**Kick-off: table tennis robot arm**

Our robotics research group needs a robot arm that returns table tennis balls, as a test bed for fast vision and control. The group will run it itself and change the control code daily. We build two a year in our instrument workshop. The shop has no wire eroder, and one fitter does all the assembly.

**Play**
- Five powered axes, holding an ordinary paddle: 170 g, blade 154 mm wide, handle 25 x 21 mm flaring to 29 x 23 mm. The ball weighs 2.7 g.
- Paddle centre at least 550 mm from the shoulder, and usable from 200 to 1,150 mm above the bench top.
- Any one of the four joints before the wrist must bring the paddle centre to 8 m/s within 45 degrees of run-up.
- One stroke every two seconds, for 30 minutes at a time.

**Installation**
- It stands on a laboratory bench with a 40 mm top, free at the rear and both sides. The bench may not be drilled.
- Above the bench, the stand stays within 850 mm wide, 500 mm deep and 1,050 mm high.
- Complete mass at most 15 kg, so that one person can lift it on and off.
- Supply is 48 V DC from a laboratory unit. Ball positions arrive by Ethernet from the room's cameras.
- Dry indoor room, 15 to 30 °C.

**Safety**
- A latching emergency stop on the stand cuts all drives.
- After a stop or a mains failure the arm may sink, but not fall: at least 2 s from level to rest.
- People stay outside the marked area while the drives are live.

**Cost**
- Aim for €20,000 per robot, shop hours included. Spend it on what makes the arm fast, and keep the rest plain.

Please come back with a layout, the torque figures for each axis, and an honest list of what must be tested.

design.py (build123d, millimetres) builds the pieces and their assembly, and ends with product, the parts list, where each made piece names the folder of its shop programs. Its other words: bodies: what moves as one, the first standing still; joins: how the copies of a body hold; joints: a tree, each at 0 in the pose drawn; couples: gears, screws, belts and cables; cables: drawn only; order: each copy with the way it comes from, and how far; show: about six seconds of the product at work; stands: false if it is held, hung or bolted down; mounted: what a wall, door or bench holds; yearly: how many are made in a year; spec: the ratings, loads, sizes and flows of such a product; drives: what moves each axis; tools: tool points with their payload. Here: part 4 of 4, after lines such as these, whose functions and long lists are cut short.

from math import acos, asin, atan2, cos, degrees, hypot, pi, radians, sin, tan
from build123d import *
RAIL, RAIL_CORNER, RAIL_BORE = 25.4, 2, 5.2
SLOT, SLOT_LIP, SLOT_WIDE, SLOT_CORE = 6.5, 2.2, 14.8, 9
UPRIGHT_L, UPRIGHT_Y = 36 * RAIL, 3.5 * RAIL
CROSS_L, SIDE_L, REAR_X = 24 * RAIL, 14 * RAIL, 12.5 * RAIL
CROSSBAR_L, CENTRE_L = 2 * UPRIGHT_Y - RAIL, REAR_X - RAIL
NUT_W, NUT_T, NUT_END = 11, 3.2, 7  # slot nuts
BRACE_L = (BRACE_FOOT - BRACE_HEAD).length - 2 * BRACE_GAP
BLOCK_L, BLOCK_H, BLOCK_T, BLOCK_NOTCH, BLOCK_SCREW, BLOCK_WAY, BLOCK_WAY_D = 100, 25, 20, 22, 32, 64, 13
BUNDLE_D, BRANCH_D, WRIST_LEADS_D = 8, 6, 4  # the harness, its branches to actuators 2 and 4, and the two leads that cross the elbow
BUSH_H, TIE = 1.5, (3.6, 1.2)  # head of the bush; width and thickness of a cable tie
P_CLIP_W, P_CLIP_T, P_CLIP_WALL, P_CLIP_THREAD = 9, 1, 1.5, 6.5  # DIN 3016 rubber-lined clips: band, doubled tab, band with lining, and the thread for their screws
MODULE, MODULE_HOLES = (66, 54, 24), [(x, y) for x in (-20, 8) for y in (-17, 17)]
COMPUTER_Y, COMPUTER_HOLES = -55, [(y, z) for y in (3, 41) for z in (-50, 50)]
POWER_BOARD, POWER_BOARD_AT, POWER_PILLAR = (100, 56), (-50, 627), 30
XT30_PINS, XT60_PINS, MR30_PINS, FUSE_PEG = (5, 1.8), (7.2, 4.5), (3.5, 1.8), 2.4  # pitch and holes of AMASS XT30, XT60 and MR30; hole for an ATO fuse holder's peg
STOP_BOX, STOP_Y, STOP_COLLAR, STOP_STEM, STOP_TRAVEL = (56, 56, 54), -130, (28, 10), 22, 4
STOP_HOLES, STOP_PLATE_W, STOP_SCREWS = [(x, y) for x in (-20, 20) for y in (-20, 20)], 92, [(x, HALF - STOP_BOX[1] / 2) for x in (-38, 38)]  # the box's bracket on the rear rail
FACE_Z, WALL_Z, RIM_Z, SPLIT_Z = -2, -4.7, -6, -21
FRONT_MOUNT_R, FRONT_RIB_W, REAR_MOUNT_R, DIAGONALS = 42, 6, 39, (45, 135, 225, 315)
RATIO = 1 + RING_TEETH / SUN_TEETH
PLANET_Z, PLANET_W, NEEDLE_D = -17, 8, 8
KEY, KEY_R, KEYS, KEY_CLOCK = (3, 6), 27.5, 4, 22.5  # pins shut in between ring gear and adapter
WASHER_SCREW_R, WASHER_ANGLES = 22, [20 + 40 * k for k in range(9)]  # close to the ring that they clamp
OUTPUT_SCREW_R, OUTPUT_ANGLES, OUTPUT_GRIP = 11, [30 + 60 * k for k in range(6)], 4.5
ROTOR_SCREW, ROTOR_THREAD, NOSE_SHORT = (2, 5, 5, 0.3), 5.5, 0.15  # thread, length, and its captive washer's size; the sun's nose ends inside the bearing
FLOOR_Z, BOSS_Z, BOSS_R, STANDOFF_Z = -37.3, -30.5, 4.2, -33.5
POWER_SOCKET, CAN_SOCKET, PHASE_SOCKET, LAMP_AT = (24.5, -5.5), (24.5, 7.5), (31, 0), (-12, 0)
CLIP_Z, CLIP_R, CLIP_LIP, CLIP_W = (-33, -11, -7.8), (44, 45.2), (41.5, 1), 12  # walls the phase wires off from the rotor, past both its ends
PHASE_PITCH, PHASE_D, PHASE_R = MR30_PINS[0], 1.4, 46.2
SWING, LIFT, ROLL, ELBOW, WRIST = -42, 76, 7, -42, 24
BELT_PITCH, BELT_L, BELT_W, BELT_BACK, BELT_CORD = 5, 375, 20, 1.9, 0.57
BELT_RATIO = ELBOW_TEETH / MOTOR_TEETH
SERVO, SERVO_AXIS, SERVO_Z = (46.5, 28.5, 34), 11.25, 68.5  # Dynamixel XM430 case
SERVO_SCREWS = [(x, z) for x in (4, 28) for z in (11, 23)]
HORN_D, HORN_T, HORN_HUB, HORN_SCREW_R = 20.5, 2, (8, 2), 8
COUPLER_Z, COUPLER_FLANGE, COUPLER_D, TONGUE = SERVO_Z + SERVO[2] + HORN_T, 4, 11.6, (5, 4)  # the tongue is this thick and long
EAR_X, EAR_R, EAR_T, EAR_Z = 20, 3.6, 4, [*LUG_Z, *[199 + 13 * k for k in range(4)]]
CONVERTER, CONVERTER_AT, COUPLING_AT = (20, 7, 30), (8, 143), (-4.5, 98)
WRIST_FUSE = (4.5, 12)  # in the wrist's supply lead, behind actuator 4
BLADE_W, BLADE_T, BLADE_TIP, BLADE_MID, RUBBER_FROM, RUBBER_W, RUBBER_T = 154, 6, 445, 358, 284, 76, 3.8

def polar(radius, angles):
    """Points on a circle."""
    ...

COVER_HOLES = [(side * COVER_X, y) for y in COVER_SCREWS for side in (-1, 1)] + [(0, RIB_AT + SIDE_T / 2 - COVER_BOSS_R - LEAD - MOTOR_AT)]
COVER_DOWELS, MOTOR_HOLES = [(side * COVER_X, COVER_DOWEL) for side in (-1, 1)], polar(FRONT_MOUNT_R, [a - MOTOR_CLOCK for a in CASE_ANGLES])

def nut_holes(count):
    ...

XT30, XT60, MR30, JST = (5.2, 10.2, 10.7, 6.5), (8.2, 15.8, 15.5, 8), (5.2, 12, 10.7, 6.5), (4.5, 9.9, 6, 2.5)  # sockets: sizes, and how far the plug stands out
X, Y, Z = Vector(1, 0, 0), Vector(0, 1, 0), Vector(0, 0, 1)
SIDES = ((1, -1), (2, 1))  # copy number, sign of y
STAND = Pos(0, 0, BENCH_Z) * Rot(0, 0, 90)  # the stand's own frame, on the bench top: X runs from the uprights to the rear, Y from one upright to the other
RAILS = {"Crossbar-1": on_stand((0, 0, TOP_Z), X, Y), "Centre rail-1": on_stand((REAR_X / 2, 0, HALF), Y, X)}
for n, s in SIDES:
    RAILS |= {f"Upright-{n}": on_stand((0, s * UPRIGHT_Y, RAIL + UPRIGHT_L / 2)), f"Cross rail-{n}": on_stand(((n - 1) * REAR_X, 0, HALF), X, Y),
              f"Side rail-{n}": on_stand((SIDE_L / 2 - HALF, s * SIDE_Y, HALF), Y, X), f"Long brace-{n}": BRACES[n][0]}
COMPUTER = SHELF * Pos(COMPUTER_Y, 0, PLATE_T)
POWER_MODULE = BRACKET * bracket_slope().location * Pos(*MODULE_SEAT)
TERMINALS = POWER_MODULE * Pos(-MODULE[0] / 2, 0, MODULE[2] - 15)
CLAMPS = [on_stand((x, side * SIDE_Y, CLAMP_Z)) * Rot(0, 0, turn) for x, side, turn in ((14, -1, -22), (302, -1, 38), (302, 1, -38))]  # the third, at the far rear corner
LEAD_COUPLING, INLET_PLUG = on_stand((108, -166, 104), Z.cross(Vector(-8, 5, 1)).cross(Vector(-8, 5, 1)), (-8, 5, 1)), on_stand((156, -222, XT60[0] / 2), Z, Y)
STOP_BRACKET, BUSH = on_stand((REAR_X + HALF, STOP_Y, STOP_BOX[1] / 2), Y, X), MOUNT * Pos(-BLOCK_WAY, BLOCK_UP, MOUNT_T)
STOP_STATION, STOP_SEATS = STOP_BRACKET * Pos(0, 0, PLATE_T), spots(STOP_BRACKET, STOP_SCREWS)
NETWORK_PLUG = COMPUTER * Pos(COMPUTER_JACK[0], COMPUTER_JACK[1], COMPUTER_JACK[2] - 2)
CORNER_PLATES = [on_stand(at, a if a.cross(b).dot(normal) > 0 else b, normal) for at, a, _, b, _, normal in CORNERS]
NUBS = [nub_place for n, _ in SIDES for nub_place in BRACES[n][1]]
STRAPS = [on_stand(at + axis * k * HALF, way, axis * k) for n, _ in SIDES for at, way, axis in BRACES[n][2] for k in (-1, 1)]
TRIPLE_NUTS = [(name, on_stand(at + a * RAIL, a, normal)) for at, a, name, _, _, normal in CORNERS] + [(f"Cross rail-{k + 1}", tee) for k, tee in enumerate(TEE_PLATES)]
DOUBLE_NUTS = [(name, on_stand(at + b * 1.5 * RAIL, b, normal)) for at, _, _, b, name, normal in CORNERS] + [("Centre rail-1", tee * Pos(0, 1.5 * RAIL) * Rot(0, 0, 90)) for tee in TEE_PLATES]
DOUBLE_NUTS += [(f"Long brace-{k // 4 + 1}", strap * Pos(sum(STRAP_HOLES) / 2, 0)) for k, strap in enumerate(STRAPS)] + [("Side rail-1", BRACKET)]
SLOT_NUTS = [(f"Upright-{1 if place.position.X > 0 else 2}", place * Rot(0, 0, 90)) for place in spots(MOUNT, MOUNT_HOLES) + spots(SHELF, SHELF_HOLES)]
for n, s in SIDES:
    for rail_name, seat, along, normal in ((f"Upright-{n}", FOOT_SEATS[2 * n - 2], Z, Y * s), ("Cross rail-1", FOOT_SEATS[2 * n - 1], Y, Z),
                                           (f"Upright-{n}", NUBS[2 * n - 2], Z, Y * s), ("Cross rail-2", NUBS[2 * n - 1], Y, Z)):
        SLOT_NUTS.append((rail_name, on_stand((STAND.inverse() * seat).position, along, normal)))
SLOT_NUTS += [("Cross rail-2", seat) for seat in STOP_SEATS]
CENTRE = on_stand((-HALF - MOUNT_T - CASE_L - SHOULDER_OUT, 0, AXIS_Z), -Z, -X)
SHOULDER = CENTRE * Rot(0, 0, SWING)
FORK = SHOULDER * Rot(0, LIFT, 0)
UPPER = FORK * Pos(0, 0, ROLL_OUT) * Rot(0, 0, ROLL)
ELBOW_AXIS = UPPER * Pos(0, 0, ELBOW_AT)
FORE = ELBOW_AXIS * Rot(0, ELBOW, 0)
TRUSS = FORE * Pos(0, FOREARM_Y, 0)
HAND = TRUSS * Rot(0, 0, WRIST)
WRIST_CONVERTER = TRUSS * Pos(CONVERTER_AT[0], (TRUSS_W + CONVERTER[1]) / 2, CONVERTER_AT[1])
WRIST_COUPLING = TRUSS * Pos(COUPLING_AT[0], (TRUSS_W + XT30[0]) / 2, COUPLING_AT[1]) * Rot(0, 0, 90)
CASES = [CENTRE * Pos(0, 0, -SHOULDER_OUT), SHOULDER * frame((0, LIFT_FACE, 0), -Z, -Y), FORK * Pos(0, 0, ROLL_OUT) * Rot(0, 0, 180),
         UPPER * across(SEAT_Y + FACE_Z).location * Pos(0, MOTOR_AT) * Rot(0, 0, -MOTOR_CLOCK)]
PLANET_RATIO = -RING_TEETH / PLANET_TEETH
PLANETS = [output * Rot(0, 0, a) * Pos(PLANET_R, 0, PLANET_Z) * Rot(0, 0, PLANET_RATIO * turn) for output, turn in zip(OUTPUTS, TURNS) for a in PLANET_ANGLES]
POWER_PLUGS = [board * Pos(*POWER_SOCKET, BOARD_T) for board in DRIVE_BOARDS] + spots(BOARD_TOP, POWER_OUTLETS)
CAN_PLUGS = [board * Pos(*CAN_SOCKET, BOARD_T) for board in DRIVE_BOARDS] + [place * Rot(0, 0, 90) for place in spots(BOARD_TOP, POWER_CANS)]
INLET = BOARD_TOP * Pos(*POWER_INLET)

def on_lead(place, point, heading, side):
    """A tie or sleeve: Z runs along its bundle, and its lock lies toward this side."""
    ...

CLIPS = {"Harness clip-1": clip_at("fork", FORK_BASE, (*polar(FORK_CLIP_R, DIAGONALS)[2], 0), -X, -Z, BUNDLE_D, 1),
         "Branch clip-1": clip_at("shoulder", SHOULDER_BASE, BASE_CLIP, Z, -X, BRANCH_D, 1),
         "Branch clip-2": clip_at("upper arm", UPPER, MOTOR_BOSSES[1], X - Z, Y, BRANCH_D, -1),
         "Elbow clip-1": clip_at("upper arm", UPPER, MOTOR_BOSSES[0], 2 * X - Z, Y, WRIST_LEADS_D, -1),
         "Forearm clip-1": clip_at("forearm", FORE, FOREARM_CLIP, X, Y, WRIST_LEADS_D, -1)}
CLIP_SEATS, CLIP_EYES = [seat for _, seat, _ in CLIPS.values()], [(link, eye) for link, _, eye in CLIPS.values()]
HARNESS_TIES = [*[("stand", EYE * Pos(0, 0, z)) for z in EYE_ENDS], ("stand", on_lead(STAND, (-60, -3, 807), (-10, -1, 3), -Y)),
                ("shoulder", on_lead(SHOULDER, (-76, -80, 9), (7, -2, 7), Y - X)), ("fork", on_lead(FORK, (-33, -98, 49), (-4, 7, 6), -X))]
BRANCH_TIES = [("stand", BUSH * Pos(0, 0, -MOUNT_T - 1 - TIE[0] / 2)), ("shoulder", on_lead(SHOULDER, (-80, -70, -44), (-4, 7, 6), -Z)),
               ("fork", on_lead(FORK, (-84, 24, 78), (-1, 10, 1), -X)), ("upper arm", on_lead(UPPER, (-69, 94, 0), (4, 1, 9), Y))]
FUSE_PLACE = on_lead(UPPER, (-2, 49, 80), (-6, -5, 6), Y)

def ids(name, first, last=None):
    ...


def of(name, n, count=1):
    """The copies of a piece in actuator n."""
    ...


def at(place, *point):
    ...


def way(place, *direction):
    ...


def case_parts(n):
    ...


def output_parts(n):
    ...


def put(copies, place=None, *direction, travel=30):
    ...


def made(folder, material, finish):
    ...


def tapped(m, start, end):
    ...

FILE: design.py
def slot_nut_piece(count):
    return {"bought": f"economy slot nut for 1010 profile, {count} x M6", "material": "steel", "finish": "blackened steel",
            "threads": [tapped(6, (x, 0, -SLOT_LIP), (x, 0, -SLOT_LIP - NUT_T)) for x in nut_holes(count)]}


def actuator_order(n):
    case = CASES[n - 1]
    front = lambda copies, travel=30: put(copies, case, 0, 0, 1, travel=travel)
    rear = lambda copies, travel=30: put(copies, case, 0, 0, -1, travel=travel)
    return [{"group": f"rotor {n}", "steps": [
                put(f"Rotor hub-{n}"), front(f"Sun-{n}"), front(f"Magnet ring-{n}"), rear(f"Code disc-{n}")]},
            # The rotor is pressed in while the adapter is still open in front: a tube over the sun backs the rear bearing's inner ring
            {"group": f"motor {n}", "steps": [
                put(f"Ring gear adapter-{n}"), rear([f"Stator core-{n}", f"Stator winding-{n}"]), front([f"Rear bearing outer ring-{n}", f"Rear bearing inner ring-{n}"]),
                front(of("Ring key", n, KEYS)), front(f"Ring gear-{n}"), front(of("Adapter dowel", n, 2)), rear(f"@rotor {n}"), front(f"Outer shim-{n}")]},
            *[{"group": f"planet {k}", "steps": [put(f"Planet-{k}"), front(f"Needle bearing-{k}")]} for k in range(3 * n - 2, 3 * n + 1)],
            {"group": f"carrier {n}", "steps": [
                put(f"Carrier-{n}"), front([f"Front bearing outer ring-{n}", f"Front bearing inner ring-{n}"]), front(of("Planet pin", n, 3)),
                *[rear(f"@planet {k}") for k in range(3 * n - 2, 3 * n + 1)], rear(f"Carrier cap-{n}"), rear(of("Carrier screw", n, 3)), front(f"Inner shim-{n}")]},
            {"group": f"board {n}", "steps": [put(f"Drive board-{n}"), rear([f"Power socket-{n}", f"CAN socket-{n}", f"Phase socket-{n}", f"Status lamp-{n}"])]},
            {"group": f"cover {n}", "steps": [put(f"Rear housing-{n}"), front(f"@board {n}"), front(of("Board screw", n, 4))]},
            {"group": f"actuator {n}", "steps": [
                put(f"Front housing-{n}"), rear([f"Output bearing outer ring-{n}", f"Output bearing inner ring-{n}"]), rear(f"@carrier {n}"), front(f"Clamping washer-{n}"),
                front(of("Washer screw", n, len(WASHER_ANGLES))), rear(f"Wire clip-{n}"), rear(f"@motor {n}"), front(of("Adapter screw", n, 8)), front(f"Rotor screw-{n}"), rear(f"@cover {n}"),
                rear(of("Housing screw", n, 7)), rear([f"Phase plug-{n}", f"Power plug-{n}", f"CAN plug-{n}"])]}]


def rail_order(name):
    """A rail with its slot nuts slid in from the end."""
    nuts = [f"{kind}-{k + 1}" for kind, places in (("Triple slot nut", TRIPLE_NUTS), ("Double slot nut", DOUBLE_NUTS), ("Slot nut", SLOT_NUTS)) for k, (host, _) in enumerate(places) if host == name]
    length = {"Upright": UPRIGHT_L, "Crossbar": CROSSBAR_L, "Cross rail": CROSS_L, "Side rail": SIDE_L, "Centre rail": CENTRE_L, "Long brace": BRACE_L}[name[:-2]]
    return {"group": name.lower(), "steps": [put(name), put(nuts, RAILS[name], 0, 0, 1, travel=round(length + RAIL))]}


def plate_order(*numbers):
    return [step for k in numbers for step in (put(f"Corner plate-{k}", CORNER_PLATES[k - 1], 0, 0, 1), put(of("Corner screw", k, 5), CORNER_PLATES[k - 1], 0, 0, 1))]


def brace_order(n):
    straps = [step for k in range(4 * n - 3, 4 * n + 1) for step in (put(f"Pivot strap-{k}", STRAPS[k - 1], 0, 0, 1, travel=15), put(of("Strap screw", k, 3), STRAPS[k - 1], 0, 0, 1, travel=15))]
    head, foot = NUBS[2 * n - 2: 2 * n]
    return [put(f"Head nub-{n}", head, 0, 0, 1), put(f"Nub screw-{2 * n - 1}", head, 0, 0, 1, travel=40), put(f"Foot nub-{n}", foot, 0, 0, 1), put(f"Nub screw-{2 * n}", foot, 0, 0, 1, travel=40),
            put(f"@long brace-{n}", STAND, 0, 2 * n - 3, 0, travel=60), *straps]


UP, FRONT, BACK = (STAND, 0, 0, 1), (STAND, -1, 0, 0), (STAND, 1, 0, 0)
STAND_ORDER = [
    *[rail_order(name) for name in RAILS],
    put("@cross rail-1"), *[put(f"@{name}", *UP) for name in ("side rail-1", "side rail-2", "centre rail-1", "cross rail-2")],
    *plate_order(1, 2, 5, 6), put(ids("Tee plate", 1, 2), *UP), put(ids("Tee screw", 1, 10), *UP),
    put("@upright-1", *UP), put("@upright-2", *UP), *plate_order(3, 7),
    *[step for n, s in SIDES for step in (put(f"Foot brace-{n}", STAND, 0, s, 1), put(f"Foot screw-{2 * n - 1}", STAND, 0, s, 0), put(f"Foot screw-{2 * n}", *UP))],
    put("Electronics plate-1", *BACK), put(ids("Plate screw", 1, 4), *BACK), put(ids("Long bumper", 1, 2), *UP, travel=830),
    put("@crossbar-1", *UP), *plate_order(4, 8), *brace_order(1), *brace_order(2),
    put("Mounting plate-1", *FRONT), put(ids("Mounting screw", 1, 10), *FRONT),
    {"group": "harness block", "steps": [put("Harness block-1"), put(ids("Block insert", 1, 2), *BACK)]}, put("@harness block", *FRONT), put(ids("Back screw", 1, 2), *BACK), put("Cable bush-1", *FRONT)]
ARM_ORDER = [
    *[step for n in (1, 2, 3, 4) for step in actuator_order(n)],
    put("@actuator 1", *FRONT), put(ids("Back screw", 3, 6), *BACK),
    {"group": "shoulder base", "steps": [put("Shoulder base-1"), put(ids("Spider dowel", 1, 2), SHOULDER, 0, -1, 0), put(ids("Spider dowel", 3, 4), SHOULDER, 0, 1, 0)]},
    put("@shoulder base", *FRONT), put(of("Output screw", 1, 6), *FRONT),
    put("Front spider-1", SHOULDER, 0, -1, 0), put(ids("Leg screw", 1, 2), SHOULDER, 0, -1, 0), put("@actuator 2", SHOULDER, 0, 1, 0, travel=50), put(ids("Front spider screw", 1, 4), SHOULDER, 0, -1, 0),
    put("Rear spider-1", SHOULDER, 0, 1, 0), put(ids("Leg screw", 3, 4) + ids("Rear spider screw", 1, 4), SHOULDER, 0, 1, 0),
    put("Drive arm-1", FORK, 0, -1, 0), put(of("Output screw", 2, 6), FORK, 0, -1, 0),
    {"group": "fork base", "steps": [put("Fork base-1"), put(ids("Fork dowel", 1, 2), FORK, 0, -1, 0), put(ids("Fork dowel", 3, 4), FORK, 0, 1, 0), put("@actuator 3", FORK, 0, 0, 1), put(ids("Fork base screw", 1, 4), FORK, 0, 0, -1)]},
    put("@fork base", FORK, 0, 1, 0, travel=90), put(ids("Fork screw", 1, 2), FORK, 0, -1, 0),
    {"group": "idler arm", "steps": [put("Idler arm-1"), put(["Fork bearing outer ring-1", "Fork bearing inner ring-1"], FORK, 0, 1, 0)]},
    put("@idler arm", FORK, 0, 1, 0), put(ids("Fork screw", 3, 4), FORK, 0, 1, 0), put("Fork pin-1", FORK, 0, 1, 0), put("Fork pin screw-1", FORK, 0, 1, 0),
    {"group": "upper arm", "steps": [put("Upper arm-1"), put(ids("Cover dowel", 1, 2), UPPER, 0, -1, 0)]},
    put("@upper arm", UPPER, 0, 0, 1), *[{"put": [copy], "path": [[14 * v for v in way(UPPER, 0, 0, 1)], [(40 if y > 0 else -40) * v for v in way(UPPER, 0, 1, 0)]]}
      for copy, (_, y) in zip(of("Output screw", 3, 6), polar(OUTPUT_SCREW_R, OUTPUT_ANGLES))],
    {"group": "servo", "steps": [put(["Wrist servo-1", "Servo horn-1"]), put("Horn coupler-1", TRUSS, 0, 0, 1), put(ids("Horn screw", 1, 4), TRUSS, 0, 0, 1)]},
    # The wrist shaft is pressed in while the servo's bay is still empty, on a tube behind the tail bearing; then the coupler's slot slides over its tongue
    {"group": "truss", "steps": [
        put("Forearm truss-1"), put(["Tail bearing outer ring-1", "Tail bearing inner ring-1"], TRUSS, 0, 0, -1, travel=70), put(["Wrist bearing outer ring-1", "Wrist bearing inner ring-1"], TRUSS, 0, 0, 1),
        put("Wrist shaft-1", TRUSS, 0, 0, 1, travel=80), put("Shaft clip-1", TRUSS, 1, 0, 0, travel=45),
        put("@servo", TRUSS, 1, 0, 0, travel=55), put(ids("Servo screw", 1, 4), TRUSS, 0, -1, 0), put(ids("Servo screw", 5, 8), TRUSS, 0, 1, 0), put(["Wrist converter-1", "Wrist coupling-1"], TRUSS, 0, 1, 0)]},
    {"group": "elbow pulley", "steps": [
        put("Elbow pulley-1"), put(["Elbow bearing outer ring-1", "Elbow bearing inner ring-1"], FORE, 0, -1, 0), put("Bearing spacer-1", FORE, 0, 1, 0),
        put(["Elbow bearing outer ring-2", "Elbow bearing inner ring-2"], FORE, 0, 1, 0), put(ids("Pulley dowel", 1, 2), FORE, 0, 1, 0)]},
    {"group": "forearm", "steps": [
        put("Elbow piece-1"), put(ids("Truss dowel", 1, 2), TRUSS, 0, 0, 1), put("@truss", TRUSS, 0, 0, 1), put(ids("Truss screw", 1, 4), TRUSS, 0, 0, -1, travel=15),
        put("@elbow pulley", FORE, 0, -1, 0), put(ids("Pulley screw", 1, 6), FORE, 0, -1, 0), put("Belt-1", FORE, 0, -1, 0)]},
    # The belt is laid on the elbow pulley in the open, and slides into the upper arm with it. It stays slack until the cover is on; then the elbow pin is turned and screwed down
    put("@forearm", UPPER, 0, 0, 1, travel=150), put("Elbow pin-1", UPPER, 0, -1, 0, travel=40),
    {"group": "elbow motor", "steps": [
        put("@actuator 4"), put("Motor pulley-1", UPPER, 0, -1, 0), put(of("Output screw", 4, 6), UPPER, 0, -1, 0, travel=40), put(["Pulley bearing outer ring-1", "Pulley bearing inner ring-1"], UPPER, 0, -1, 0),
        put("Cable guard-1", UPPER, 0, 1, 0), put(ids("Guard screw", 1, 2), UPPER, 0, 1, 0)]},
    put("@elbow motor", UPPER, 0, 1, 0, travel=50), put(ids("Motor screw", 1, len(MOTOR_HOLES)), UPPER, 0, -1, 0, travel=40), put("Pulley flange-1", UPPER, 0, -1, 0), put(ids("Flange screw", 1, 4), UPPER, 0, -1, 0),
    put("Belt cover-1", UPPER, 0, -1, 0), put(ids("Cover screw", 1, len(COVER_HOLES)), UPPER, 0, -1, 0),
    put("Elbow cap-1", FORE, 0, 1, 0), put("Elbow screw-1", FORE, 0, 1, 0), put(ids("Elbow pin washer", 1, 6), UPPER, 0, -1, 0), put(ids("Elbow pin screw", 1, 6), UPPER, 0, -1, 0),
    put("Elbow guard-1", UPPER, 0, -1, 0), put(ids("Elbow guard screw", 1, 2), UPPER, 0, -1, 0),
    put("Holder half-2", HAND, 0, -1, 0), put(["Paddle blade-1", "Red rubber-1", "Black rubber-1", "Edge tape-1"], HAND, 0, 1, 0), put("Holder half-1", HAND, 0, 1, 0),
    put(ids("Holder screw", 1, 2 * len(EAR_Z)), HAND, 0, 1, 0), put(ids("Holder nut", 1, 2 * len(EAR_Z)), HAND, 0, -1, 0)]
TIES = {f"{name} tie-{n}": link for name, ties in (("Harness", HARNESS_TIES), ("Branch", BRANCH_TIES)) for n, (link, _) in enumerate(ties, 1)}
CLIP_SCREWS = [*ids("Clip screw", 1, 4), "Forearm clip screw-1"]
LAST_ORDER = [
    put("Short bumper-1", *FRONT, travel=10), put(ids("Pillar", 1, 4), *BACK),
    {"group": "distribution board", "steps": [put("Distribution board-1"), put(["Inlet socket-1", *ids("Power socket", 5, 8), *ids("CAN socket", 5, 9)], *BACK)]},
    put("@distribution board", *BACK), put(ids("Pillar screw", 1, 4), *BACK), put(["Inlet plug-1", *ids("Power plug", 5, 8), *ids("CAN plug", 5, 9)], *BACK),
    put("Computer-1", *BACK), put(ids("Unit screw", 1, 4), *FRONT), put("Network plug-1", STAND, 0, 0, -1),
    {"group": "power module", "steps": [put("Module bracket-1"), put(["Power module-1", "Terminal block-1"], POWER_MODULE, 0, 0, 1), put(ids("Unit screw", 5, 8), POWER_MODULE, 0, 0, -1)]},
    put("@power module", *UP), put(ids("Plate screw", 5, 6), *UP), put(ids("Lead coupling", 1, 2), *UP),
    {"group": "stop station", "steps": [put("Stop bracket-1"), put(["Stop box-1", "Stop button-1"], *BACK), put(ids("Stop box screw", 1, 4), *FRONT)]},
    put("@stop station", *BACK), put(ids("Stop bracket screw", 1, 2), *BACK),
    put("Wrist fuse-1", UPPER, 0, 1, 0), *[put(copy, seat, 0, 0, 1, travel=15) for *copies, seat in zip(CLIPS, CLIP_SCREWS, CLIP_SEATS) for copy in copies],
    *[{"put": [copy], "in_place": "tied"} for copy in TIES],
    *[{"put": [f"Clamp {part}-{n}" for part in ("jaw", "bar", "slider", "pad")] + [f"Clamp pad-{n + len(CLAMPS)}"], "from": way(clamp, 1, 0, 0), "travel": 70} for n, clamp in enumerate(CLAMPS, 1)]]

LINKS = ("stand", "shoulder", "fork", "upper arm", "elbow drive")  # actuator n stands on LINKS[n - 1] and turns LINKS[n]
AXES = ("shoulder swing", "shoulder lift", "upper arm roll", "motor pulley")
BODIES = {
    "stand": ["Mounting plate-1"],
    "shoulder": output_parts(1) + case_parts(2) + ["Shoulder base-1", "Front spider-1", "Rear spider-1", "Fork bearing inner ring-1", "Fork pin-1", "Fork pin screw-1"]
    + ids("Spider dowel", 1, 4) + ids("Leg screw", 1, 4) + ids("Front spider screw", 1, 4) + ids("Rear spider screw", 1, 4),
    "fork": output_parts(2) + case_parts(3) + ["Drive arm-1", "Idler arm-1", "Fork base-1", "Fork bearing outer ring-1"] + ids("Fork dowel", 1, 4) + ids("Fork screw", 1, 4) + ids("Fork base screw", 1, 4),
    "upper arm": output_parts(3) + case_parts(4) + ["Upper arm-1", "Belt-1", "Elbow pin-1", "Bearing spacer-1", "Elbow cap-1", "Elbow screw-1", "Cable guard-1", "Belt cover-1", "Wrist fuse-1"]
    + ["Pulley bearing inner ring-1"] + ids("Cover screw", 1, len(COVER_HOLES)) + ids("Cover dowel", 1, 2) + ids("Guard screw", 1, 2) + ids("Motor screw", 1, len(MOTOR_HOLES))
    + ids("Elbow bearing inner ring", 1, 2) + ids("Elbow pin washer", 1, 6) + ids("Elbow pin screw", 1, 6) + ["Elbow guard-1"] + ids("Elbow guard screw", 1, 2),
    "elbow drive": output_parts(4) + ["Motor pulley-1", "Pulley flange-1", "Pulley bearing outer ring-1"] + ids("Flange screw", 1, 4),
    "forearm": ["Elbow pulley-1", "Elbow piece-1", "Forearm truss-1", "Wrist servo-1", "Wrist converter-1", "Wrist coupling-1", "Wrist bearing outer ring-1", "Tail bearing outer ring-1"] + ids("Elbow bearing outer ring", 1, 2)
    + ids("Pulley screw", 1, 6) + ids("Pulley dowel", 1, 2) + ids("Truss dowel", 1, 2) + ids("Truss screw", 1, 4) + ids("Servo screw", 1, 8),
    "hand": ["Servo horn-1", "Horn coupler-1", "Wrist shaft-1", "Paddle blade-1", "Red rubber-1", "Black rubber-1", "Edge tape-1", "Wrist bearing inner ring-1", "Tail bearing inner ring-1", "Shaft clip-1"]
    + ids("Horn screw", 1, 4) + ids("Holder half", 1, 2) + ids("Holder screw", 1, 2 * len(EAR_Z)) + ids("Holder nut", 1, 2 * len(EAR_Z)),
    "stop button": ["Stop button-1"]}
for copy, link in TIES.items():
    BODIES[link].append(copy)
for (copy, (link, _, _)), clip_screw in zip(CLIPS.items(), CLIP_SCREWS):
    BODIES[link] += [copy, clip_screw]


def hinge(name, on, moves, place, axis, span=None, pose=0):
    """A span counts from the arm held straight out."""
    return {"name": name, "type": "hinge", "on": on, "moves": moves, "at": at(place, 0, 0, 0), "axis": way(place, *axis)} | ({"range": [a - pose for a in span]} if span else {})


# The ranges are the controller's, and are estimates
JOINTS = [hinge("shoulder swing", "stand", "shoulder", CASES[0], (0, 0, 1), (-170, 100), SWING),
          hinge("shoulder lift", "shoulder", "fork", CENTRE * Rot(0, 0, SWING), (0, 1, 0), (-95, 95), LIFT),
          hinge("upper arm roll", "fork", "upper arm", CASES[2], (0, 0, 1), (-120, 120), ROLL),
          hinge("elbow", "upper arm", "forearm", ELBOW_AXIS, (0, 1, 0), (-120, 10), ELBOW),
          hinge("wrist roll", "forearm", "hand", TRUSS * Pos(0, 0, COUPLER_Z), (0, 0, 1), (-180, 180), WRIST),
          hinge("motor pulley", "upper arm", "elbow drive", CASES[3], (0, 0, -1)),
          {"name": "stop", "type": "slide", "on": "stand", "moves": "stop button", "at": at(STOP_STATION, 0, 0, STOP_BOX[2]), "axis": way(STOP_STATION, 0, 0, -1), "range": [0, STOP_TRAVEL], "holds_by": ["Stop box-1", "Stop button-1"]}]
COUPLES = [{"follows": "motor pulley", "drive": "elbow", "between": ["Motor pulley-1", "Elbow pulley-1"], "belt": "Belt-1"}]
JOINS = []
for n, axis in enumerate(((0, 0, 1), (0, 0, -1), (0, 0, 1), (0, 0, -1)), 1):
    BODIES[f"rotor {n}"] = [f"{name}-{n}" for name in ("Sun", "Rotor hub", "Magnet ring", "Code disc", "Rotor screw", "Front bearing inner ring", "Rear bearing inner ring")]
    JOINTS.append(hinge(f"rotor {n}", LINKS[n - 1], f"rotor {n}", CASES[n - 1] * Pos(0, 0, PLANET_Z), axis))
    COUPLES.append({"follows": f"rotor {n}", "drive": AXES[n - 1], "ratio": RATIO, "between": [f"Sun-{n}", f"Planet-{3 * n}"], "planet": True})
    for k in range(3 * n - 2, 3 * n + 1):
        BODIES[f"planet {k}"] = [f"Planet-{k}", f"Needle bearing-{k}"]
        JOINTS.append(hinge(f"planet {k}", LINKS[n], f"planet {k}", PLANETS[k - 1] * Pos(0, 0, PLANET_W / 2), axis))
        COUPLES.append({"follows": f"planet {k}", "drive": AXES[n - 1], "ratio": PLANET_RATIO, "between": [f"Planet-{k}", f"Ring gear-{n}"], "planet": True})
        JOINS += [[f"Needle bearing-{k}", f"Planet-{k}", "press"], [f"Planet pin-{k}", f"Carrier-{n}", "press"]]
    JOINS += [[f"{a}-{n}", f"{b}-{n}", how] for a, b, how in (
        ("Stator core", "Ring gear adapter", "press"), ("Ring gear", "Ring gear adapter", "press"), ("Rear bearing outer ring", "Ring gear adapter", "press"),
        ("Output bearing outer ring", "Front housing", "press"), ("Output bearing inner ring", "Carrier", "press"), ("Front bearing outer ring", "Carrier", "press"),
        ("Front bearing inner ring", "Sun", "press"), ("Rear bearing inner ring", "Rotor hub", "press"), ("Sun", "Rotor hub", "press"),
        ("Magnet ring", "Rotor hub", "glue"), ("Code disc", "Rotor hub", "glue"), ("Wire clip", "Front housing", "glue"), ("Status lamp", "Drive board", "solder"),
        ("Power socket", "Drive board", "solder"), ("CAN socket", "Drive board", "solder"), ("Phase socket", "Drive board", "solder"))]
    JOINS += [[copy, f"Ring gear adapter-{n}", "press"] for copy in of("Adapter dowel", n, 2)]
JOINS += [[copy, "Distribution board-1", "solder"] for copy in ["Inlet socket-1", *ids("Power socket", 5, 8), *ids("CAN socket", 5, 9)]]
JOINS += [[plug, plug.replace("plug", "socket"), "press"] for plug in ["Inlet plug-1", *ids("Power plug", 1, 8), *ids("Phase plug", 1, 4), *ids("CAN plug", 1, 9)]] + [["Network plug-1", "Computer-1", "press"]]  # plugs hold by their sprung contacts, the network plug by its latch
JOINS += [[copy, host, "press"] for copies, host in (
    (ids("Spider dowel", 1, 4), "Shoulder base-1"), (ids("Fork dowel", 1, 4), "Fork base-1"), (ids("Pulley dowel", 1, 2) + ids("Elbow bearing outer ring", 1, 2), "Elbow pulley-1"),
    (["Fork bearing outer ring-1"], "Idler arm-1"), (["Fork bearing inner ring-1"], "Fork pin-1"), (ids("Elbow bearing inner ring", 1, 2), "Elbow pin-1"),
    (["Pulley bearing outer ring-1"], "Motor pulley-1"), (ids("Cover dowel", 1, 2), "Upper arm-1"), (ids("Truss dowel", 1, 2), "Elbow piece-1"),
    (["Wrist bearing outer ring-1", "Tail bearing outer ring-1"], "Forearm truss-1"), (["Wrist bearing inner ring-1", "Tail bearing inner ring-1"], "Wrist shaft-1"), (ids("Block insert", 1, 2), "Harness block-1"),
    (["Cable bush-1"], "Mounting plate-1"), (["Long bumper-1"], "Upright-1"), (["Long bumper-2"], "Upright-2")) for copy in copies]
# The short bumper sticks by double-sided tape; a bar clamp comes with its bar pinned and its pads snapped on, and its slider cocks on the bar
JOINS += [["Short bumper-1", "Mounting plate-1", "glue"], ["Wrist converter-1", "Forearm truss-1", "glue"], ["Wrist coupling-1", "Forearm truss-1", "glue"], ["Shaft clip-1", "Wrist shaft-1", "snap"]]
for n in range(1, len(CLAMPS) + 1):
    JOINS += [[f"Clamp {part}-{n}", f"Clamp jaw-{n}", "press"] for part in ("bar", "pad")]
    JOINS += [[f"Clamp pad-{n + len(CLAMPS)}", f"Clamp slider-{n}", "press"], [f"Clamp slider-{n}", f"Clamp bar-{n}", "clamp"]]


def lead(d, finish, *stations):
    """A cable through stations (body, point, heading); without a heading it runs from the station before toward the one after."""
    legs = [(b[1] - a[1]).normalized() for a, b in zip(stations, stations[1:])]
    ways = [heading or (a + b).normalized() for (_, _, heading), a, b in zip(stations, legs[:1] + legs, legs + legs[-1:])]
    return {"d": d, "finish": finish, "through": [[body, [round(v, 2) for v in point], [round(v, 3) for v in w]] for (body, point, _), w in zip(stations, ways)]}


def run(body, place, *points, aside=(0, 0, 0), heading=None):
    return [(body, (place * Pos(Vector(point) + Vector(aside))).position, heading and Vector(way(place, *heading))) for point in points]


def at_top(body, place, size, outward=1):
    """Out of an upright plug, or into it."""
    return run(body, place, (0, 0, size[2] + size[3]), heading=(0, 0, outward))


def into_side(body, place, side):
    """Into an angled XT30 plug, beside the phase plug."""
    return run(body, place, (side * XT30[0] / 2, -XT30_PINS[0] / 2, XT30[2] + XT30[3] - 3), heading=(-side, 0, 0))


def tied(ties, a, b, width=TIE[0]):
    """Straight through a row of ties; a and b place a lead in the bundle."""
    return [station for link, place in ties for station in run(link, place, (-a, b, -width / 2), (-a, b, width / 2), heading=(0, 0, 1))]


def clipped(k, a, b):
    return tied([CLIP_EYES[k]], a, b, P_CLIP_W)


def shoulder_loop(a, b):
    """From behind the mounting plate through the harness block's eye, and over the shoulder into the fork's clip."""
    return run("stand", STAND, (34, 0, 735), (14, 0, 784), aside=(b / 2, a, b)) + tied(HARNESS_TIES, a, b) + clipped(0, a, b)


def roll_loop(a, b):
    """With slack for the roll, into the clip on the rear of actuator 4."""
    return tied(BRANCH_TIES[2:], a, b) + clipped(2, -a, -b)


def phase_wire(link, case, k):
    """From the winding over the clip's lip, down its duct, out of the rear housing and round into the phase plug."""
    aside, over, top = (0, k * PHASE_PITCH, 0), (WALL_Z + CLIP_Z[2]) / 2, STANDOFF_Z - MR30[2] - MR30[3]
    bend = (PHASE_R - PHASE_SOCKET[0]) / 2
    return (run(link, case, (39, 0, -9.2), aside=aside) + run(link, case, (43, 0, over), aside=aside, heading=(1, 0, 0))
            + run(link, case, (PHASE_R, 0, -9.5), (PHASE_R, 0, top), aside=aside, heading=(0, 0, -1))
            + run(link, case, (PHASE_R - bend, 0, top - bend), aside=aside, heading=(-1, 0, 0)) + run(link, case, (PHASE_SOCKET[0], 0, top), aside=aside, heading=(0, 0, 1)))


def shoulder_branch(a):
    """Through the bush in the mounting plate, with slack for the swing into the shoulder's clip, and on round the rear spider's leg."""
    return (run("stand", STAND, (36, 30, 720), (16, BLOCK_WAY - 6, 772), aside=(0, a, 0)) + tied([BRANCH_TIES[0], ("stand", BUSH * Pos(0, 0, 4)), BRANCH_TIES[1]], a, 0)
            + tied([("shoulder", on_lead(SHOULDER, (-68, -55, -15), (9, 1, 3), Y))], a, 0) + clipped(1, -a, 0) + run("shoulder", SHOULDER, (-37, 22, -45), aside=(0, 0, a), heading=(0, 4, 1)))


def pair(*stations):
    """A red and a black core side by side; a station is (body, place, point) and may have a heading."""
    return [lead(3.5, finish, *[run(body, place, point, aside=(0, side, 0), heading=heading[0] if heading else None)[0] for body, place, point, *heading in stations])
            for finish, side in ((RED, 2), ("black rubber", -2))]


RED, BLUE, ORANGE = "#d8363a rubber", "#7f8fd0 rubber", "#f08a3c rubber"
OUTLET, CAN_PORT = ({n: at_top("stand", places[place], size) for n, place in zip((3, 4, 1, 2, 0), range(4, len(places)))} for places, size in ((POWER_PLUGS, XT30), (CAN_PLUGS, JST)))
CAN_END = {n: at_top(LINKS[n - 1], CAN_PLUGS[n - 1], JST, -1) for n in (1, 2, 3, 4)}
POWER_END = {n: at_top(LINKS[n - 1], POWER_PLUGS[n - 1], XT30, -1) for n in (1, 2)} | {3: into_side("fork", POWER_PLUGS[2], 1), 4: into_side("upper arm", POWER_PLUGS[3], -1)}
COMPUTER_TOP = [run("stand", COMPUTER, (x, 63, 43), heading=(0, 1, 0)) for x in (-34, -26)]
FUSE_ENDS = [run("upper arm", FUSE_PLACE, (0, 0, side * WRIST_FUSE[1] / 2), heading=(0, 0, 1)) for side in (-1, 1)]
ELBOW_LOOP = [clipped(3, -a, 0) + run("upper arm", UPPER, (24 + a, 38, 144)) + run("forearm", FORE, (16 + a, 28, 22)) + clipped(4, -a, 0)
              + run("forearm", WRIST_COUPLING, (0, -2 * a, -XT30[2]), heading=(0, 0, 1)) for a in (-1, 1)]
TERMINAL = [("stand", TERMINALS, (-12, y, 6), (-1, 0, 0)) for y in (15, 0, -15)]  # to the drives, enable, from the supply
SERVO_TOP, CONVERTER_END = SERVO_Z + SERVO[2], [run("forearm", WRIST_CONVERTER, (side * 6, 0, -CONVERTER[2] / 2), heading=(0, 0, -side)) for side in (-1, 1)]

# Rails
#   48 V, 24 A running, 60 A peak: laboratory supply > XT60 inlet on the bench > power module (contactor, brake chopper) > XT60 coupling > distribution board
#     (30 A fuse, capacitors, suppressor) > a 15 A fuse for each XT30 outlet. Parts on this rail bear 100 V, above the 82 V at which the suppressors clamp; the fuses break 80 V.
#   12 V, 3 A: wrist converter in the forearm, fed from the plug of actuator 4 through a 2 A fuse.   48 V, 13 W: power over Ethernet for the computer, which stays on after a stop.
#   12 V, 0.5 A: from the computer in the CAN leads. It keeps the logic, encoders and gate drivers of the drive boards alive when the 48 V is cut.
#     When the mains fails, 0.6 F on the distribution board carries their 0.2 A for 6 s; the arm sinks from level in 3 s.
# Loads and inputs
#   Motors 1 to 4 (30 A peak in the phases): drive board 1 to 4 by three phase wires in glass braid and an MR30 plug outside the rear housing;
#     each board by its own XT30 lead (a twisted PTFE pair of 1 mm2, 6 A running) and four-core CAN lead from the distribution board.
#   Encoders 1 to 4: chip on the drive board, facing the code disc. They count the rotor's turns through a stop; after the computer was off, the arm starts from a known pose.
#   Wrist servo and its encoder: 12 V lead from the converter, RS-485 lead from the computer.
#   Stop button: one contact in the power module's enable loop, which cuts all five drives; the other tells the computer.   There are no brakes and no fans:
#     on a stop, and when the 48 V fails or passes 56 V, the drive boards short their motors' phases, which ends a stroke and lets the arm sink slowly until its paddle rests on the bench.
CABLES = [
    *pair(TERMINAL[2], ("stand", INLET_PLUG, (0, 0, -XT60[2]), (0, 0, 1))),
    *pair(TERMINAL[0], ("stand", STAND, (150, -205, 86)), ("stand", LEAD_COUPLING, (0, 0, -XT60[2]), (0, 0, 1))),
    *pair(("stand", LEAD_COUPLING, (0, 0, XT60[2]), (0, 0, 1)), *[("stand", STAND, point) for point in ((62, -112, 150), (68, -84, 250), (84, -78, 370), (84, -76, 480), (74, -86, 590))],
          ("stand", INLET, (0, 0, XT60[2] + XT60[3]), (0, 0, -1))),
    lead(3, "black rubber", *run(*TERMINAL[1][:3], heading=TERMINAL[1][3]), *run("stand", STAND, (162, -246, 38), (178, -212, 24), (240, -200, 24), (317, -194, 30)),
         *run("stand", STOP_STATION, (-STOP_BOX[0] / 2, 4, 22), heading=(1, 0, 0))),
    lead(3, RED, *run("stand", STOP_STATION, (STOP_BOX[0] / 2, 4, 22), heading=(1, 0, 0)), *run("stand", STAND, (317, -66, 30), (220, -58, 22), (110, -56, 22), (40, -50, 46), (26, -8, 110), (46, -30, 230)),
         *run("stand", COMPUTER, (10, -63, 32), heading=(0, 1, 0))),
    lead(5.5, ORANGE, *run("stand", NETWORK_PLUG, (0, -24, 0), heading=(0, -1, 0)), *run("stand", STAND, (66, -116, 320), (43, -195, 212), (4, -310, 78), (-12, -356, 4))),
    lead(2.2, BLUE, *COMPUTER_TOP[1], *run("stand", STAND, (56, -50, 560)), *at_top("stand", CAN_PLUGS[-1], JST, -1)),
    lead(3.6, RED, *OUTLET[1], *run("stand", STAND, (58, -20, 660), (36, -4, 676)), *POWER_END[1]),
    lead(2.2, BLUE, *CAN_PORT[1], *run("stand", STAND, (56, -26, 630), (40, -8, 668)), *CAN_END[1]),
    lead(3.6, RED, *OUTLET[2], *run("stand", STAND, (58, -4, 664)), *shoulder_branch(-1.1), *run("shoulder", SHOULDER, (-15, 52, -33)), *POWER_END[2]),
    lead(2.2, RED, *CAN_PORT[2], *run("stand", STAND, (54, -4, 640)), *shoulder_branch(1.8), *run("shoulder", SHOULDER, (-22, 40, -31)), *CAN_END[2]),
    lead(3.6, RED, *OUTLET[3], *run("stand", STAND, (58, -44, 664)), *shoulder_loop(1.8, 1.2), *run("fork", FORK, (-37, -12.5, 53.5), heading=(6, 7, 2)), *POWER_END[3]),
    lead(2.2, RED, *CAN_PORT[3], *run("stand", STAND, (58, -50, 650)), *shoulder_loop(2.2, -1.8), *run("fork", FORK, (-33, -12, 47.5), (-25, 0, 48)), *CAN_END[3]),
    lead(3.6, RED, *OUTLET[4], *run("stand", STAND, (58, -32, 664)), *shoulder_loop(-1.8, 1.2), *roll_loop(0, 1.2), *run("upper arm", UPPER, (0, 45, 71)), *POWER_END[4]),
    lead(2.2, BLUE, *CAN_PORT[4], *run("stand", STAND, (60, -38, 650)), *shoulder_loop(0, -2.8), *roll_loop(1.1, -1.5), *run("upper arm", UPPER, (8, 53, 56)), *CAN_END[4]),
    lead(2.2, "#c87890 rubber", *COMPUTER_TOP[0], *run("stand", STAND, (66, -66, 600)), *shoulder_loop(-2.2, -1.8), *roll_loop(-1.1, -1.5), *ELBOW_LOOP[0]),
    lead(2.2, RED, *at_top("upper arm", POWER_PLUGS[3], XT30), *run("upper arm", UPPER, (15, 60, 70)), *FUSE_ENDS[0]),
    lead(2.2, RED, *FUSE_ENDS[1], *ELBOW_LOOP[1]),
    lead(2.2, RED, *run("forearm", WRIST_COUPLING, (0, 2, XT30[2]), heading=(0, 0, 1)), *CONVERTER_END[0]),
    lead(1.8, RED, *CONVERTER_END[1], *run("forearm", TRUSS, (20, 20.5, 117)), *run("forearm", TRUSS, (26, 7, SERVO_TOP), heading=(0, 0, -1))),
    lead(1.8, BLUE, *run("forearm", WRIST_COUPLING, (0, -2, XT30[2]), heading=(0, 0, 1)), *run("forearm", TRUSS, (9, 23, 120), (25, 16, 117)), *run("forearm", TRUSS, (30, 2, SERVO_TOP), heading=(0, 0, -1))),
    *[lead(PHASE_D, "#b8743c fabric", *phase_wire(link, case, k)) for link, case in zip(LINKS, CASES) for k in (-1, 0, 1)]]

PROFILE, SHEET, THIN_SHEET, HARD = "aluminium 6063-T6", "aluminium 6061-T6", "aluminium 5052-H32", "aluminium 7075-T6"
BLACK, BRIGHT, GEAR_STEEL = "#1c1c1e anodised aluminium", "aluminium", "case-hardening steel 16MnCr5"
MOTOR, PADDLE, CLAMP = "frameless outer-rotor motor 8115, 36N42P, 50 rpm/V, 48 V, 30 A peak", "table tennis paddle, five-ply, 2 mm sponge", "one-hand bar clamp, 150 mm, 64 mm throat"
SERVO_NAME, ROLLER_NAME = "bus servo Dynamixel XM430-W210, 12 V, 3 N m", "crossed roller bearing RAU5005, 50 x 61 x 5"
MODULE_NAME, STOP_NAME = "solid-state DC contactor with brake chopper and enable input, 60 V 60 A", "latching emergency stop station, 2 NC, 60 V 2 A"
PIECES = {
    "Upright": made("upright", PROFILE, BLACK), "Crossbar": made("crossbar", PROFILE, BLACK), "Cross rail": made("cross_rail", PROFILE, BLACK),
    "Side rail": made("side_rail", PROFILE, BLACK), "Centre rail": made("centre_rail", PROFILE, BLACK), "Long brace": made("long_brace", PROFILE, BLACK),
    "Foot brace": made("foot_brace", PROFILE, BLACK), "Corner plate": made("corner_plate", SHEET, BLACK), "Tee plate": made("tee_plate", SHEET, BLACK),
    "Head nub": made("head_nub", SHEET, BLACK), "Foot nub": made("foot_nub", SHEET, BLACK), "Pivot strap": made("pivot_strap", SHEET, BLACK),
    "Mounting plate": made("mounting_plate", SHEET, BLACK), "Electronics plate": made("electronics_plate", THIN_SHEET, "#45443c anodised aluminium"),
    "Module bracket": made("module_bracket", THIN_SHEET, BLACK), "Stop bracket": made("stop_bracket", SHEET, BLACK), "Harness block": made("harness_block", "PETG", "#77736c plastic"),
    "Long bumper": made("long_bumper", "foam", "#ecd914 foam"), "Short bumper": made("short_bumper", "foam", "#ecd914 foam"),
    "Distribution board": made("distribution_board", "FR4", "green"), "Drive board": made("drive_board", "FR4", "black"),
    "Front housing": made("front_housing", SHEET, BLACK), "Rear housing": made("rear_housing", SHEET, BLACK),
    "Ring gear adapter": made("ring_gear_adapter", HARD, BRIGHT), "Ring gear": made("ring_gear", "alloy steel 42CrMo4", "blackened steel"),
    "Sun": made("sun", GEAR_STEEL, "steel"), "Planet": made("planet", GEAR_STEEL, "steel"), "Carrier": made("carrier", HARD, BRIGHT),
    "Carrier cap": made("carrier_cap", HARD, BRIGHT), "Clamping washer": made("clamping_washer", HARD, BRIGHT), "Rotor hub": made("rotor_hub", HARD, BRIGHT),
    "Inner shim": made("inner_shim", "stainless steel 304", "stainless steel"), "Outer shim": made("outer_shim", "stainless steel 304", "stainless steel"),
    "Wire clip": made("wire_clip", "PA12", "grey plastic"), "Cable guard": made("cable_guard", "PA12", "#232323 plastic"),
    "Shoulder base": made("shoulder_base", HARD, BRIGHT), "Front spider": made("front_spider", HARD, BRIGHT),
    "Rear spider": made("rear_spider", HARD, BRIGHT), "Drive arm": made("drive_arm", HARD, BRIGHT), "Idler arm": made("idler_arm", HARD, BRIGHT),
    "Fork base": made("fork_base", HARD, BRIGHT), "Fork pin": made("fork_pin", "stainless steel 303", "stainless steel"), "Upper arm": made("upper_arm", HARD, BRIGHT),
    "Motor pulley": made("motor_pulley", SHEET, BRIGHT), "Elbow pulley": made("elbow_pulley", SHEET, BRIGHT), "Elbow pin": made("elbow_pin", HARD, BRIGHT),
    "Elbow cap": made("elbow_cap", HARD, BRIGHT), "Bearing spacer": made("bearing_spacer", HARD, BRIGHT), "Elbow piece": made("elbow_piece", HARD, BRIGHT),
    "Forearm truss": made("forearm_truss", HARD, "#ece8da anodised aluminium"), "Wrist shaft": made("wrist_shaft", HARD, BRIGHT), "Horn coupler": made("horn_coupler", HARD, BRIGHT),
    "Pulley flange": made("pulley_flange", THIN_SHEET, BRIGHT), "Belt cover": made("belt_cover", HARD, BRIGHT),
    "Holder half": made("holder_half", "PA12", "#232323 plastic"), "Elbow guard": made("elbow_guard", "PA12", "#cfcfca plastic"),
    "Stator core": {"bought": MOTOR, "material": "steel", "finish": "steel", "grams": 150}, "Stator winding": {"bought": MOTOR, "material": "copper", "finish": "copper", "grams": 85},
    "Magnet ring": {"bought": MOTOR, "material": "steel", "finish": "blackened steel", "grams": 84},
    "Code disc": {"bought": "magnetic code disc 30 x 1.8 with diametral NdFeB core", "material": "PA6", "finish": "#8c1212 plastic", "grams": 2},
    "Status lamp": {"bought": "red LED 4.8 mm, low dome, 10 mA", "material": "PC", "finish": "#ff2a2a plastic", "grams": 0.1},
    "Cable bush": {"bought": "slit push-in cable bush 13 x 6", "material": "PA6", "finish": "white plastic", "grams": 0.6},
    **{f"{name} tie": {"bought": "cable tie 3.6 x 100, cut off", "material": "PA6", "finish": "black plastic", "grams": 0.1} for name in ("Harness", "Branch")},
    **{f"{name} clip": {"bought": f"rubber-lined P-clip DIN 3016-1, {bundle} x {P_CLIP_W}, for M{m}", "material": "steel", "finish": "black rubber", "grams": grams}
       for name, bundle, m, grams in (("Harness", BUNDLE_D, 4, 2.2), ("Branch", BRANCH_D, 4, 1.8), ("Elbow", WRIST_LEADS_D, 4, 1.4), ("Forearm", WRIST_LEADS_D, 3, 1.4))},
    **{f"Output bearing {ring} ring": {"bought": ROLLER_NAME, "material": "bearing steel", "finish": "steel", "grams": 16} for ring in ("inner", "outer")},
    **{f"{name} bearing {ring} ring": {"bought": f"BEARING {size}"} for name, size in (("Front", 684), ("Rear", 6802), ("Fork", 6801), ("Pulley", 6804), ("Wrist", 6802), ("Tail", 6800)) for ring in ("inner", "outer")},
    **{f"Elbow bearing {ring} ring": {"bought": "angular contact ball bearing 71804 AC, 20 x 32 x 7, 25 degrees", "material": "bearing steel", "finish": "steel", "grams": 9} for ring in ("inner", "outer")},
    "Needle bearing": {"bought": "drawn cup needle bearing HK0408", "material": "bearing steel", "finish": "steel", "grams": 1.6},
    "Planet pin": {"bought": "hardened ground bearing pin 4h5 x 22", "material": "bearing steel", "finish": "steel", "grams": 2.2},
    "Adapter dowel": {"bought": "ISO2338 3x5"}, "Ring key": {"bought": "ISO2338 3x6"}, "Cover dowel": {"bought": "ISO2338 3x6"}, **{f"{name} dowel": {"bought": "ISO2338 4x10"} for name in ("Spider", "Fork", "Pulley", "Truss")},
    "Rotor screw": {"bought": "socket cap screw M2 x 5 with captive washer, ISO 10644", "material": "steel", "finish": "blackened steel",
                    "threads": [tapped(ROTOR_SCREW[0], (0, 0, 0), (0, 0, ROTOR_SCREW[3] - ROTOR_SCREW[1])) | {"male": True}]},
    "Belt": {"bought": f"toothed belt Poly Chain GT Carbon {BELT_PITCH}MGT-{BELT_L}, {BELT_W} wide", "material": "rubber", "finish": "black rubber", "grams": 27},
    "Wrist servo": {"bought": SERVO_NAME, "finish": "#55545a plastic", "material": "aluminium", "grams": 78,
                    "threads": [tapped(2.5, (x, side * SERVO[1] / 2, z), (x, side * (SERVO[1] / 2 - 4), z)) for x, z in SERVO_SCREWS for side in (-1, 1)]},
    "Servo horn": {"bought": SERVO_NAME, "finish": "aluminium", "material": "aluminium", "grams": 4, "threads": [tapped(2, (x, y, HORN_T), (x, y, HORN_T - 3.5)) for x, y in polar(HORN_SCREW_R, DIAGONALS)]},
    "Wrist converter": {"bought": "potted DC-DC converter 48 V to 12 V, 3 A", "material": "epoxy", "finish": "#7a4434 plastic", "grams": 9},
    "Wrist fuse": {"bought": "in-line fuse 2 A, 125 V DC, in a sleeve", "material": "PA6", "finish": "black plastic", "grams": 0.5},
    "Paddle blade": {"bought": PADDLE, "material": "plywood", "finish": "maple", "grams": 82}, "Edge tape": {"bought": PADDLE, "material": "PA6", "finish": "#e6c8b8 fabric", "grams": 1.5},
    "Red rubber": {"bought": PADDLE, "material": "rubber", "finish": "#d8261c rubber", "grams": 44}, "Black rubber": {"bought": PADDLE, "material": "rubber", "finish": "black rubber", "grams": 44},
    **{name: {"bought": kind, "material": "PA6", "finish": finish, "grams": grams} for name, kind, finish, grams in (
        ("Power socket", "XT30 board socket, 30 A peak", "#e8c51c plastic", 1), ("Power plug", "XT30 cable plug, 30 A peak", "#e8c51c plastic", 1),
        ("Phase socket", "MR30 board socket, 3 poles, 30 A peak", "#e8c51c plastic", 1.3), ("Phase plug", "MR30 cable plug, 3 poles, 30 A peak", "#e8c51c plastic", 1.3),
        ("CAN socket", "JST PH socket, 4 poles", "white plastic", 0.3), ("CAN plug", "JST PH plug, 4 poles", "white plastic", 0.2),
        ("Inlet socket", "XT60 board socket, 60 A peak", "#e8c51c plastic", 3.5), ("Inlet plug", "XT60 cable plug, 60 A peak", "#e8c51c plastic", 3.5),
        ("Lead coupling", "XT60 plug and socket, 60 A peak", "#e8c51c plastic", 7), ("Wrist coupling", "XT30 (2+2) plug and socket, 15 A and two signals", "#e8d21c plastic", 3),
        ("Network plug", "RJ45 plug with boot", "#e8822c plastic", 3), ("Terminal block", MODULE_NAME, "#6fae5a plastic", 18),
        ("Stop button", STOP_NAME, "#d8321c plastic", 25), ("Clamp jaw", CLAMP, "#37409a plastic", 55), ("Clamp slider", CLAMP, "#37409a plastic", 85), ("Clamp pad", CLAMP, "#5b5b66 plastic", 8))},
    "Clamp bar": {"bought": CLAMP, "material": "steel", "finish": "blackened steel", "grams": 140},
    "Stop box": {"bought": STOP_NAME, "material": "PA6", "finish": "#d9b81a plastic", "grams": 90, "threads": [tapped(3, (x, y, 0), (x, y, 8)) for x, y in STOP_HOLES]},
    "Power module": {"bought": MODULE_NAME, "material": "aluminium", "finish": "#55584f paint", "grams": 150, "threads": [tapped(3, (x, y, 0), (x, y, 7)) for x, y in MODULE_HOLES]},
    "Computer": {"bought": "single-board computer with CAN, RS-485 and power over Ethernet, 48 V 13 W, with an output of 12 V 0.5 A", "material": "aluminium", "finish": "aluminium", "grams": 260, "threads": [tapped(3, (x, y, 0), (x, y, 8)) for x, y in COMPUTER_HOLES]},
    "Pillar": {"bought": "hexagon pillar M3 x 30, male and female", "material": "brass", "finish": "nickel",
               "threads": [tapped(3, (0, 0, POWER_PILLAR), (0, 0, POWER_PILLAR - 8)), tapped(3, (0, 0, 0), (0, 0, -4.5)) | {"male": True}]},
    "Slot nut": slot_nut_piece(1), "Double slot nut": slot_nut_piece(2), "Triple slot nut": slot_nut_piece(3),
    "Block insert": {"bought": "INSERT M4x6"}, "Shaft clip": {"bought": "DIN6799 7"}, "Elbow pin washer": {"bought": "ISO7089 M3"}, "Holder nut": {"bought": "ISO4032 M3", "finish": "blackened steel"},
    **{f"{name} screw": {"bought": size, "finish": finish} for size, finish, names in (
        ("ISO7380 M6x10", "#4a4a4c steel", ("Corner", "Tee", "Strap", "Plate", "Stop bracket")), ("ISO7380 M6x12", "#4a4a4c steel", ("Mounting",)), ("ISO7380 M6x30", "#4a4a4c steel", ("Nub",)), ("ISO4762 M6x12", "#4a4a4c steel", ("Foot",)),
        ("ISO4762 M4x12", "blackened steel", ("Back", "Output", "Fork base")), ("ISO7380 M4x12", "stainless steel", ("Leg", "Fork")), ("ISO10642 M4x12", "blackened steel", ("Rear spider",)),
        ("ISO7380 M3x8", "stainless steel", ("Unit", "Pillar")), ("ISO7380 M3x8", "blackened steel", ("Cover",)), ("ISO4762 M3x10", "stainless steel", ("Pulley",)), ("ISO4762 M2.5x16", "stainless steel", ("Housing",)),
        ("ISO7380 M4x8", "blackened steel", ("Guard",)), ("ISO4762 M3x8", "blackened steel", ("Motor", "Elbow pin")),
        ("ISO10642 M4x12", "stainless steel", ("Fork pin",)), ("ISO7380 M4x6", "blackened steel", ("Clip",)), ("ISO7380 M3x6", "blackened steel", ("Forearm clip", "Elbow guard")), ("ISO7380 M4x12", "blackened steel", ("Truss",)),
        ("ISO7380 M3x12", "blackened steel", ("Holder",)), ("ISO10642 M3x8", "blackened steel", ("Carrier", "Stop box")), ("ISO10642 M3x10", "blackened steel", ("Front spider",)),
        ("ISO10642 M3x6", "blackened steel", ("Adapter", "Washer")), ("ISO7380 M2.5x6", "stainless steel", ("Servo",)), ("ISO10642 M2x6", "blackened steel", ("Flange",)), ("ISO4762 M2x6", "stainless steel", ("Board", "Horn")), ("ISO10642 M5x12", "blackened steel", ("Elbow",))) for name in names}}

RATED, PEAK, SPEED = 14.5, 34, 2400  # at an actuator's output: N m, N m, degrees a second

product = {
    "name": "Table tennis robot arm",
    "yearly": 2,
    "pieces": PIECES,
    "bodies": BODIES,
    "joins": JOINS,
    "joints": JOINTS,
    "couples": COUPLES,
    "drives": [*[{"joint": joint, "by": [f"Stator core-{n}", f"Magnet ring-{n}"], "rated": RATED, "peak": PEAK, "speed": SPEED, "brake": False} for n, joint in enumerate(AXES[:3], 1)],
               {"joint": "elbow", "by": ["Stator core-4", "Magnet ring-4"], "rated": round(RATED * BELT_RATIO), "peak": round(PEAK * BELT_RATIO), "speed": round(SPEED / BELT_RATIO, -1), "brake": False},
               {"joint": "wrist roll", "by": ["Wrist servo-1", "Servo horn-1"], "rated": 0.6, "peak": 3, "speed": 460, "brake": False}],
    "tools": [{"on": "Paddle blade-1", "at": at(HAND, 0, 0, BLADE_MID), "payload_kg": 0.003}],
    "cables": CABLES,
    "order": STAND_ORDER + ARM_ORDER + LAST_ORDER,
    "show": [{"move": {"shoulder swing": -25, "shoulder lift": -28, "upper arm roll": 42, "elbow": -25, "wrist roll": -25}, "seconds": 1.2},
             {"move": {"shoulder swing": -5, "shoulder lift": -5, "upper arm roll": 10, "elbow": 10, "wrist roll": 5}, "seconds": 0.8},
             {"move": {"shoulder swing": 85, "shoulder lift": -25, "upper arm roll": -35, "elbow": -62, "wrist roll": -60}, "seconds": 0.6},
             {"move": {"shoulder swing": -35, "shoulder lift": -40, "upper arm roll": 30, "elbow": 5, "wrist roll": 20}, "seconds": 1.4},
             {"move": {"shoulder swing": 70, "shoulder lift": -20, "upper arm roll": -10, "elbow": -45, "wrist roll": -85}, "seconds": 0.6},
             {"move": {"shoulder swing": 0, "shoulder lift": 0, "upper arm roll": 0, "elbow": 0, "wrist roll": 0}, "seconds": 1.4}],
    "stands": False,
    # The bench lies between the side rails and the lower pads of the bar clamps; the other rails only rest on it
    "mounted": ids("Side rail", 1, 2) + ids("Clamp pad", len(CLAMPS) + 1, 2 * len(CLAMPS)),
    "spec": {"grams": 11700, "volts": 48},
}
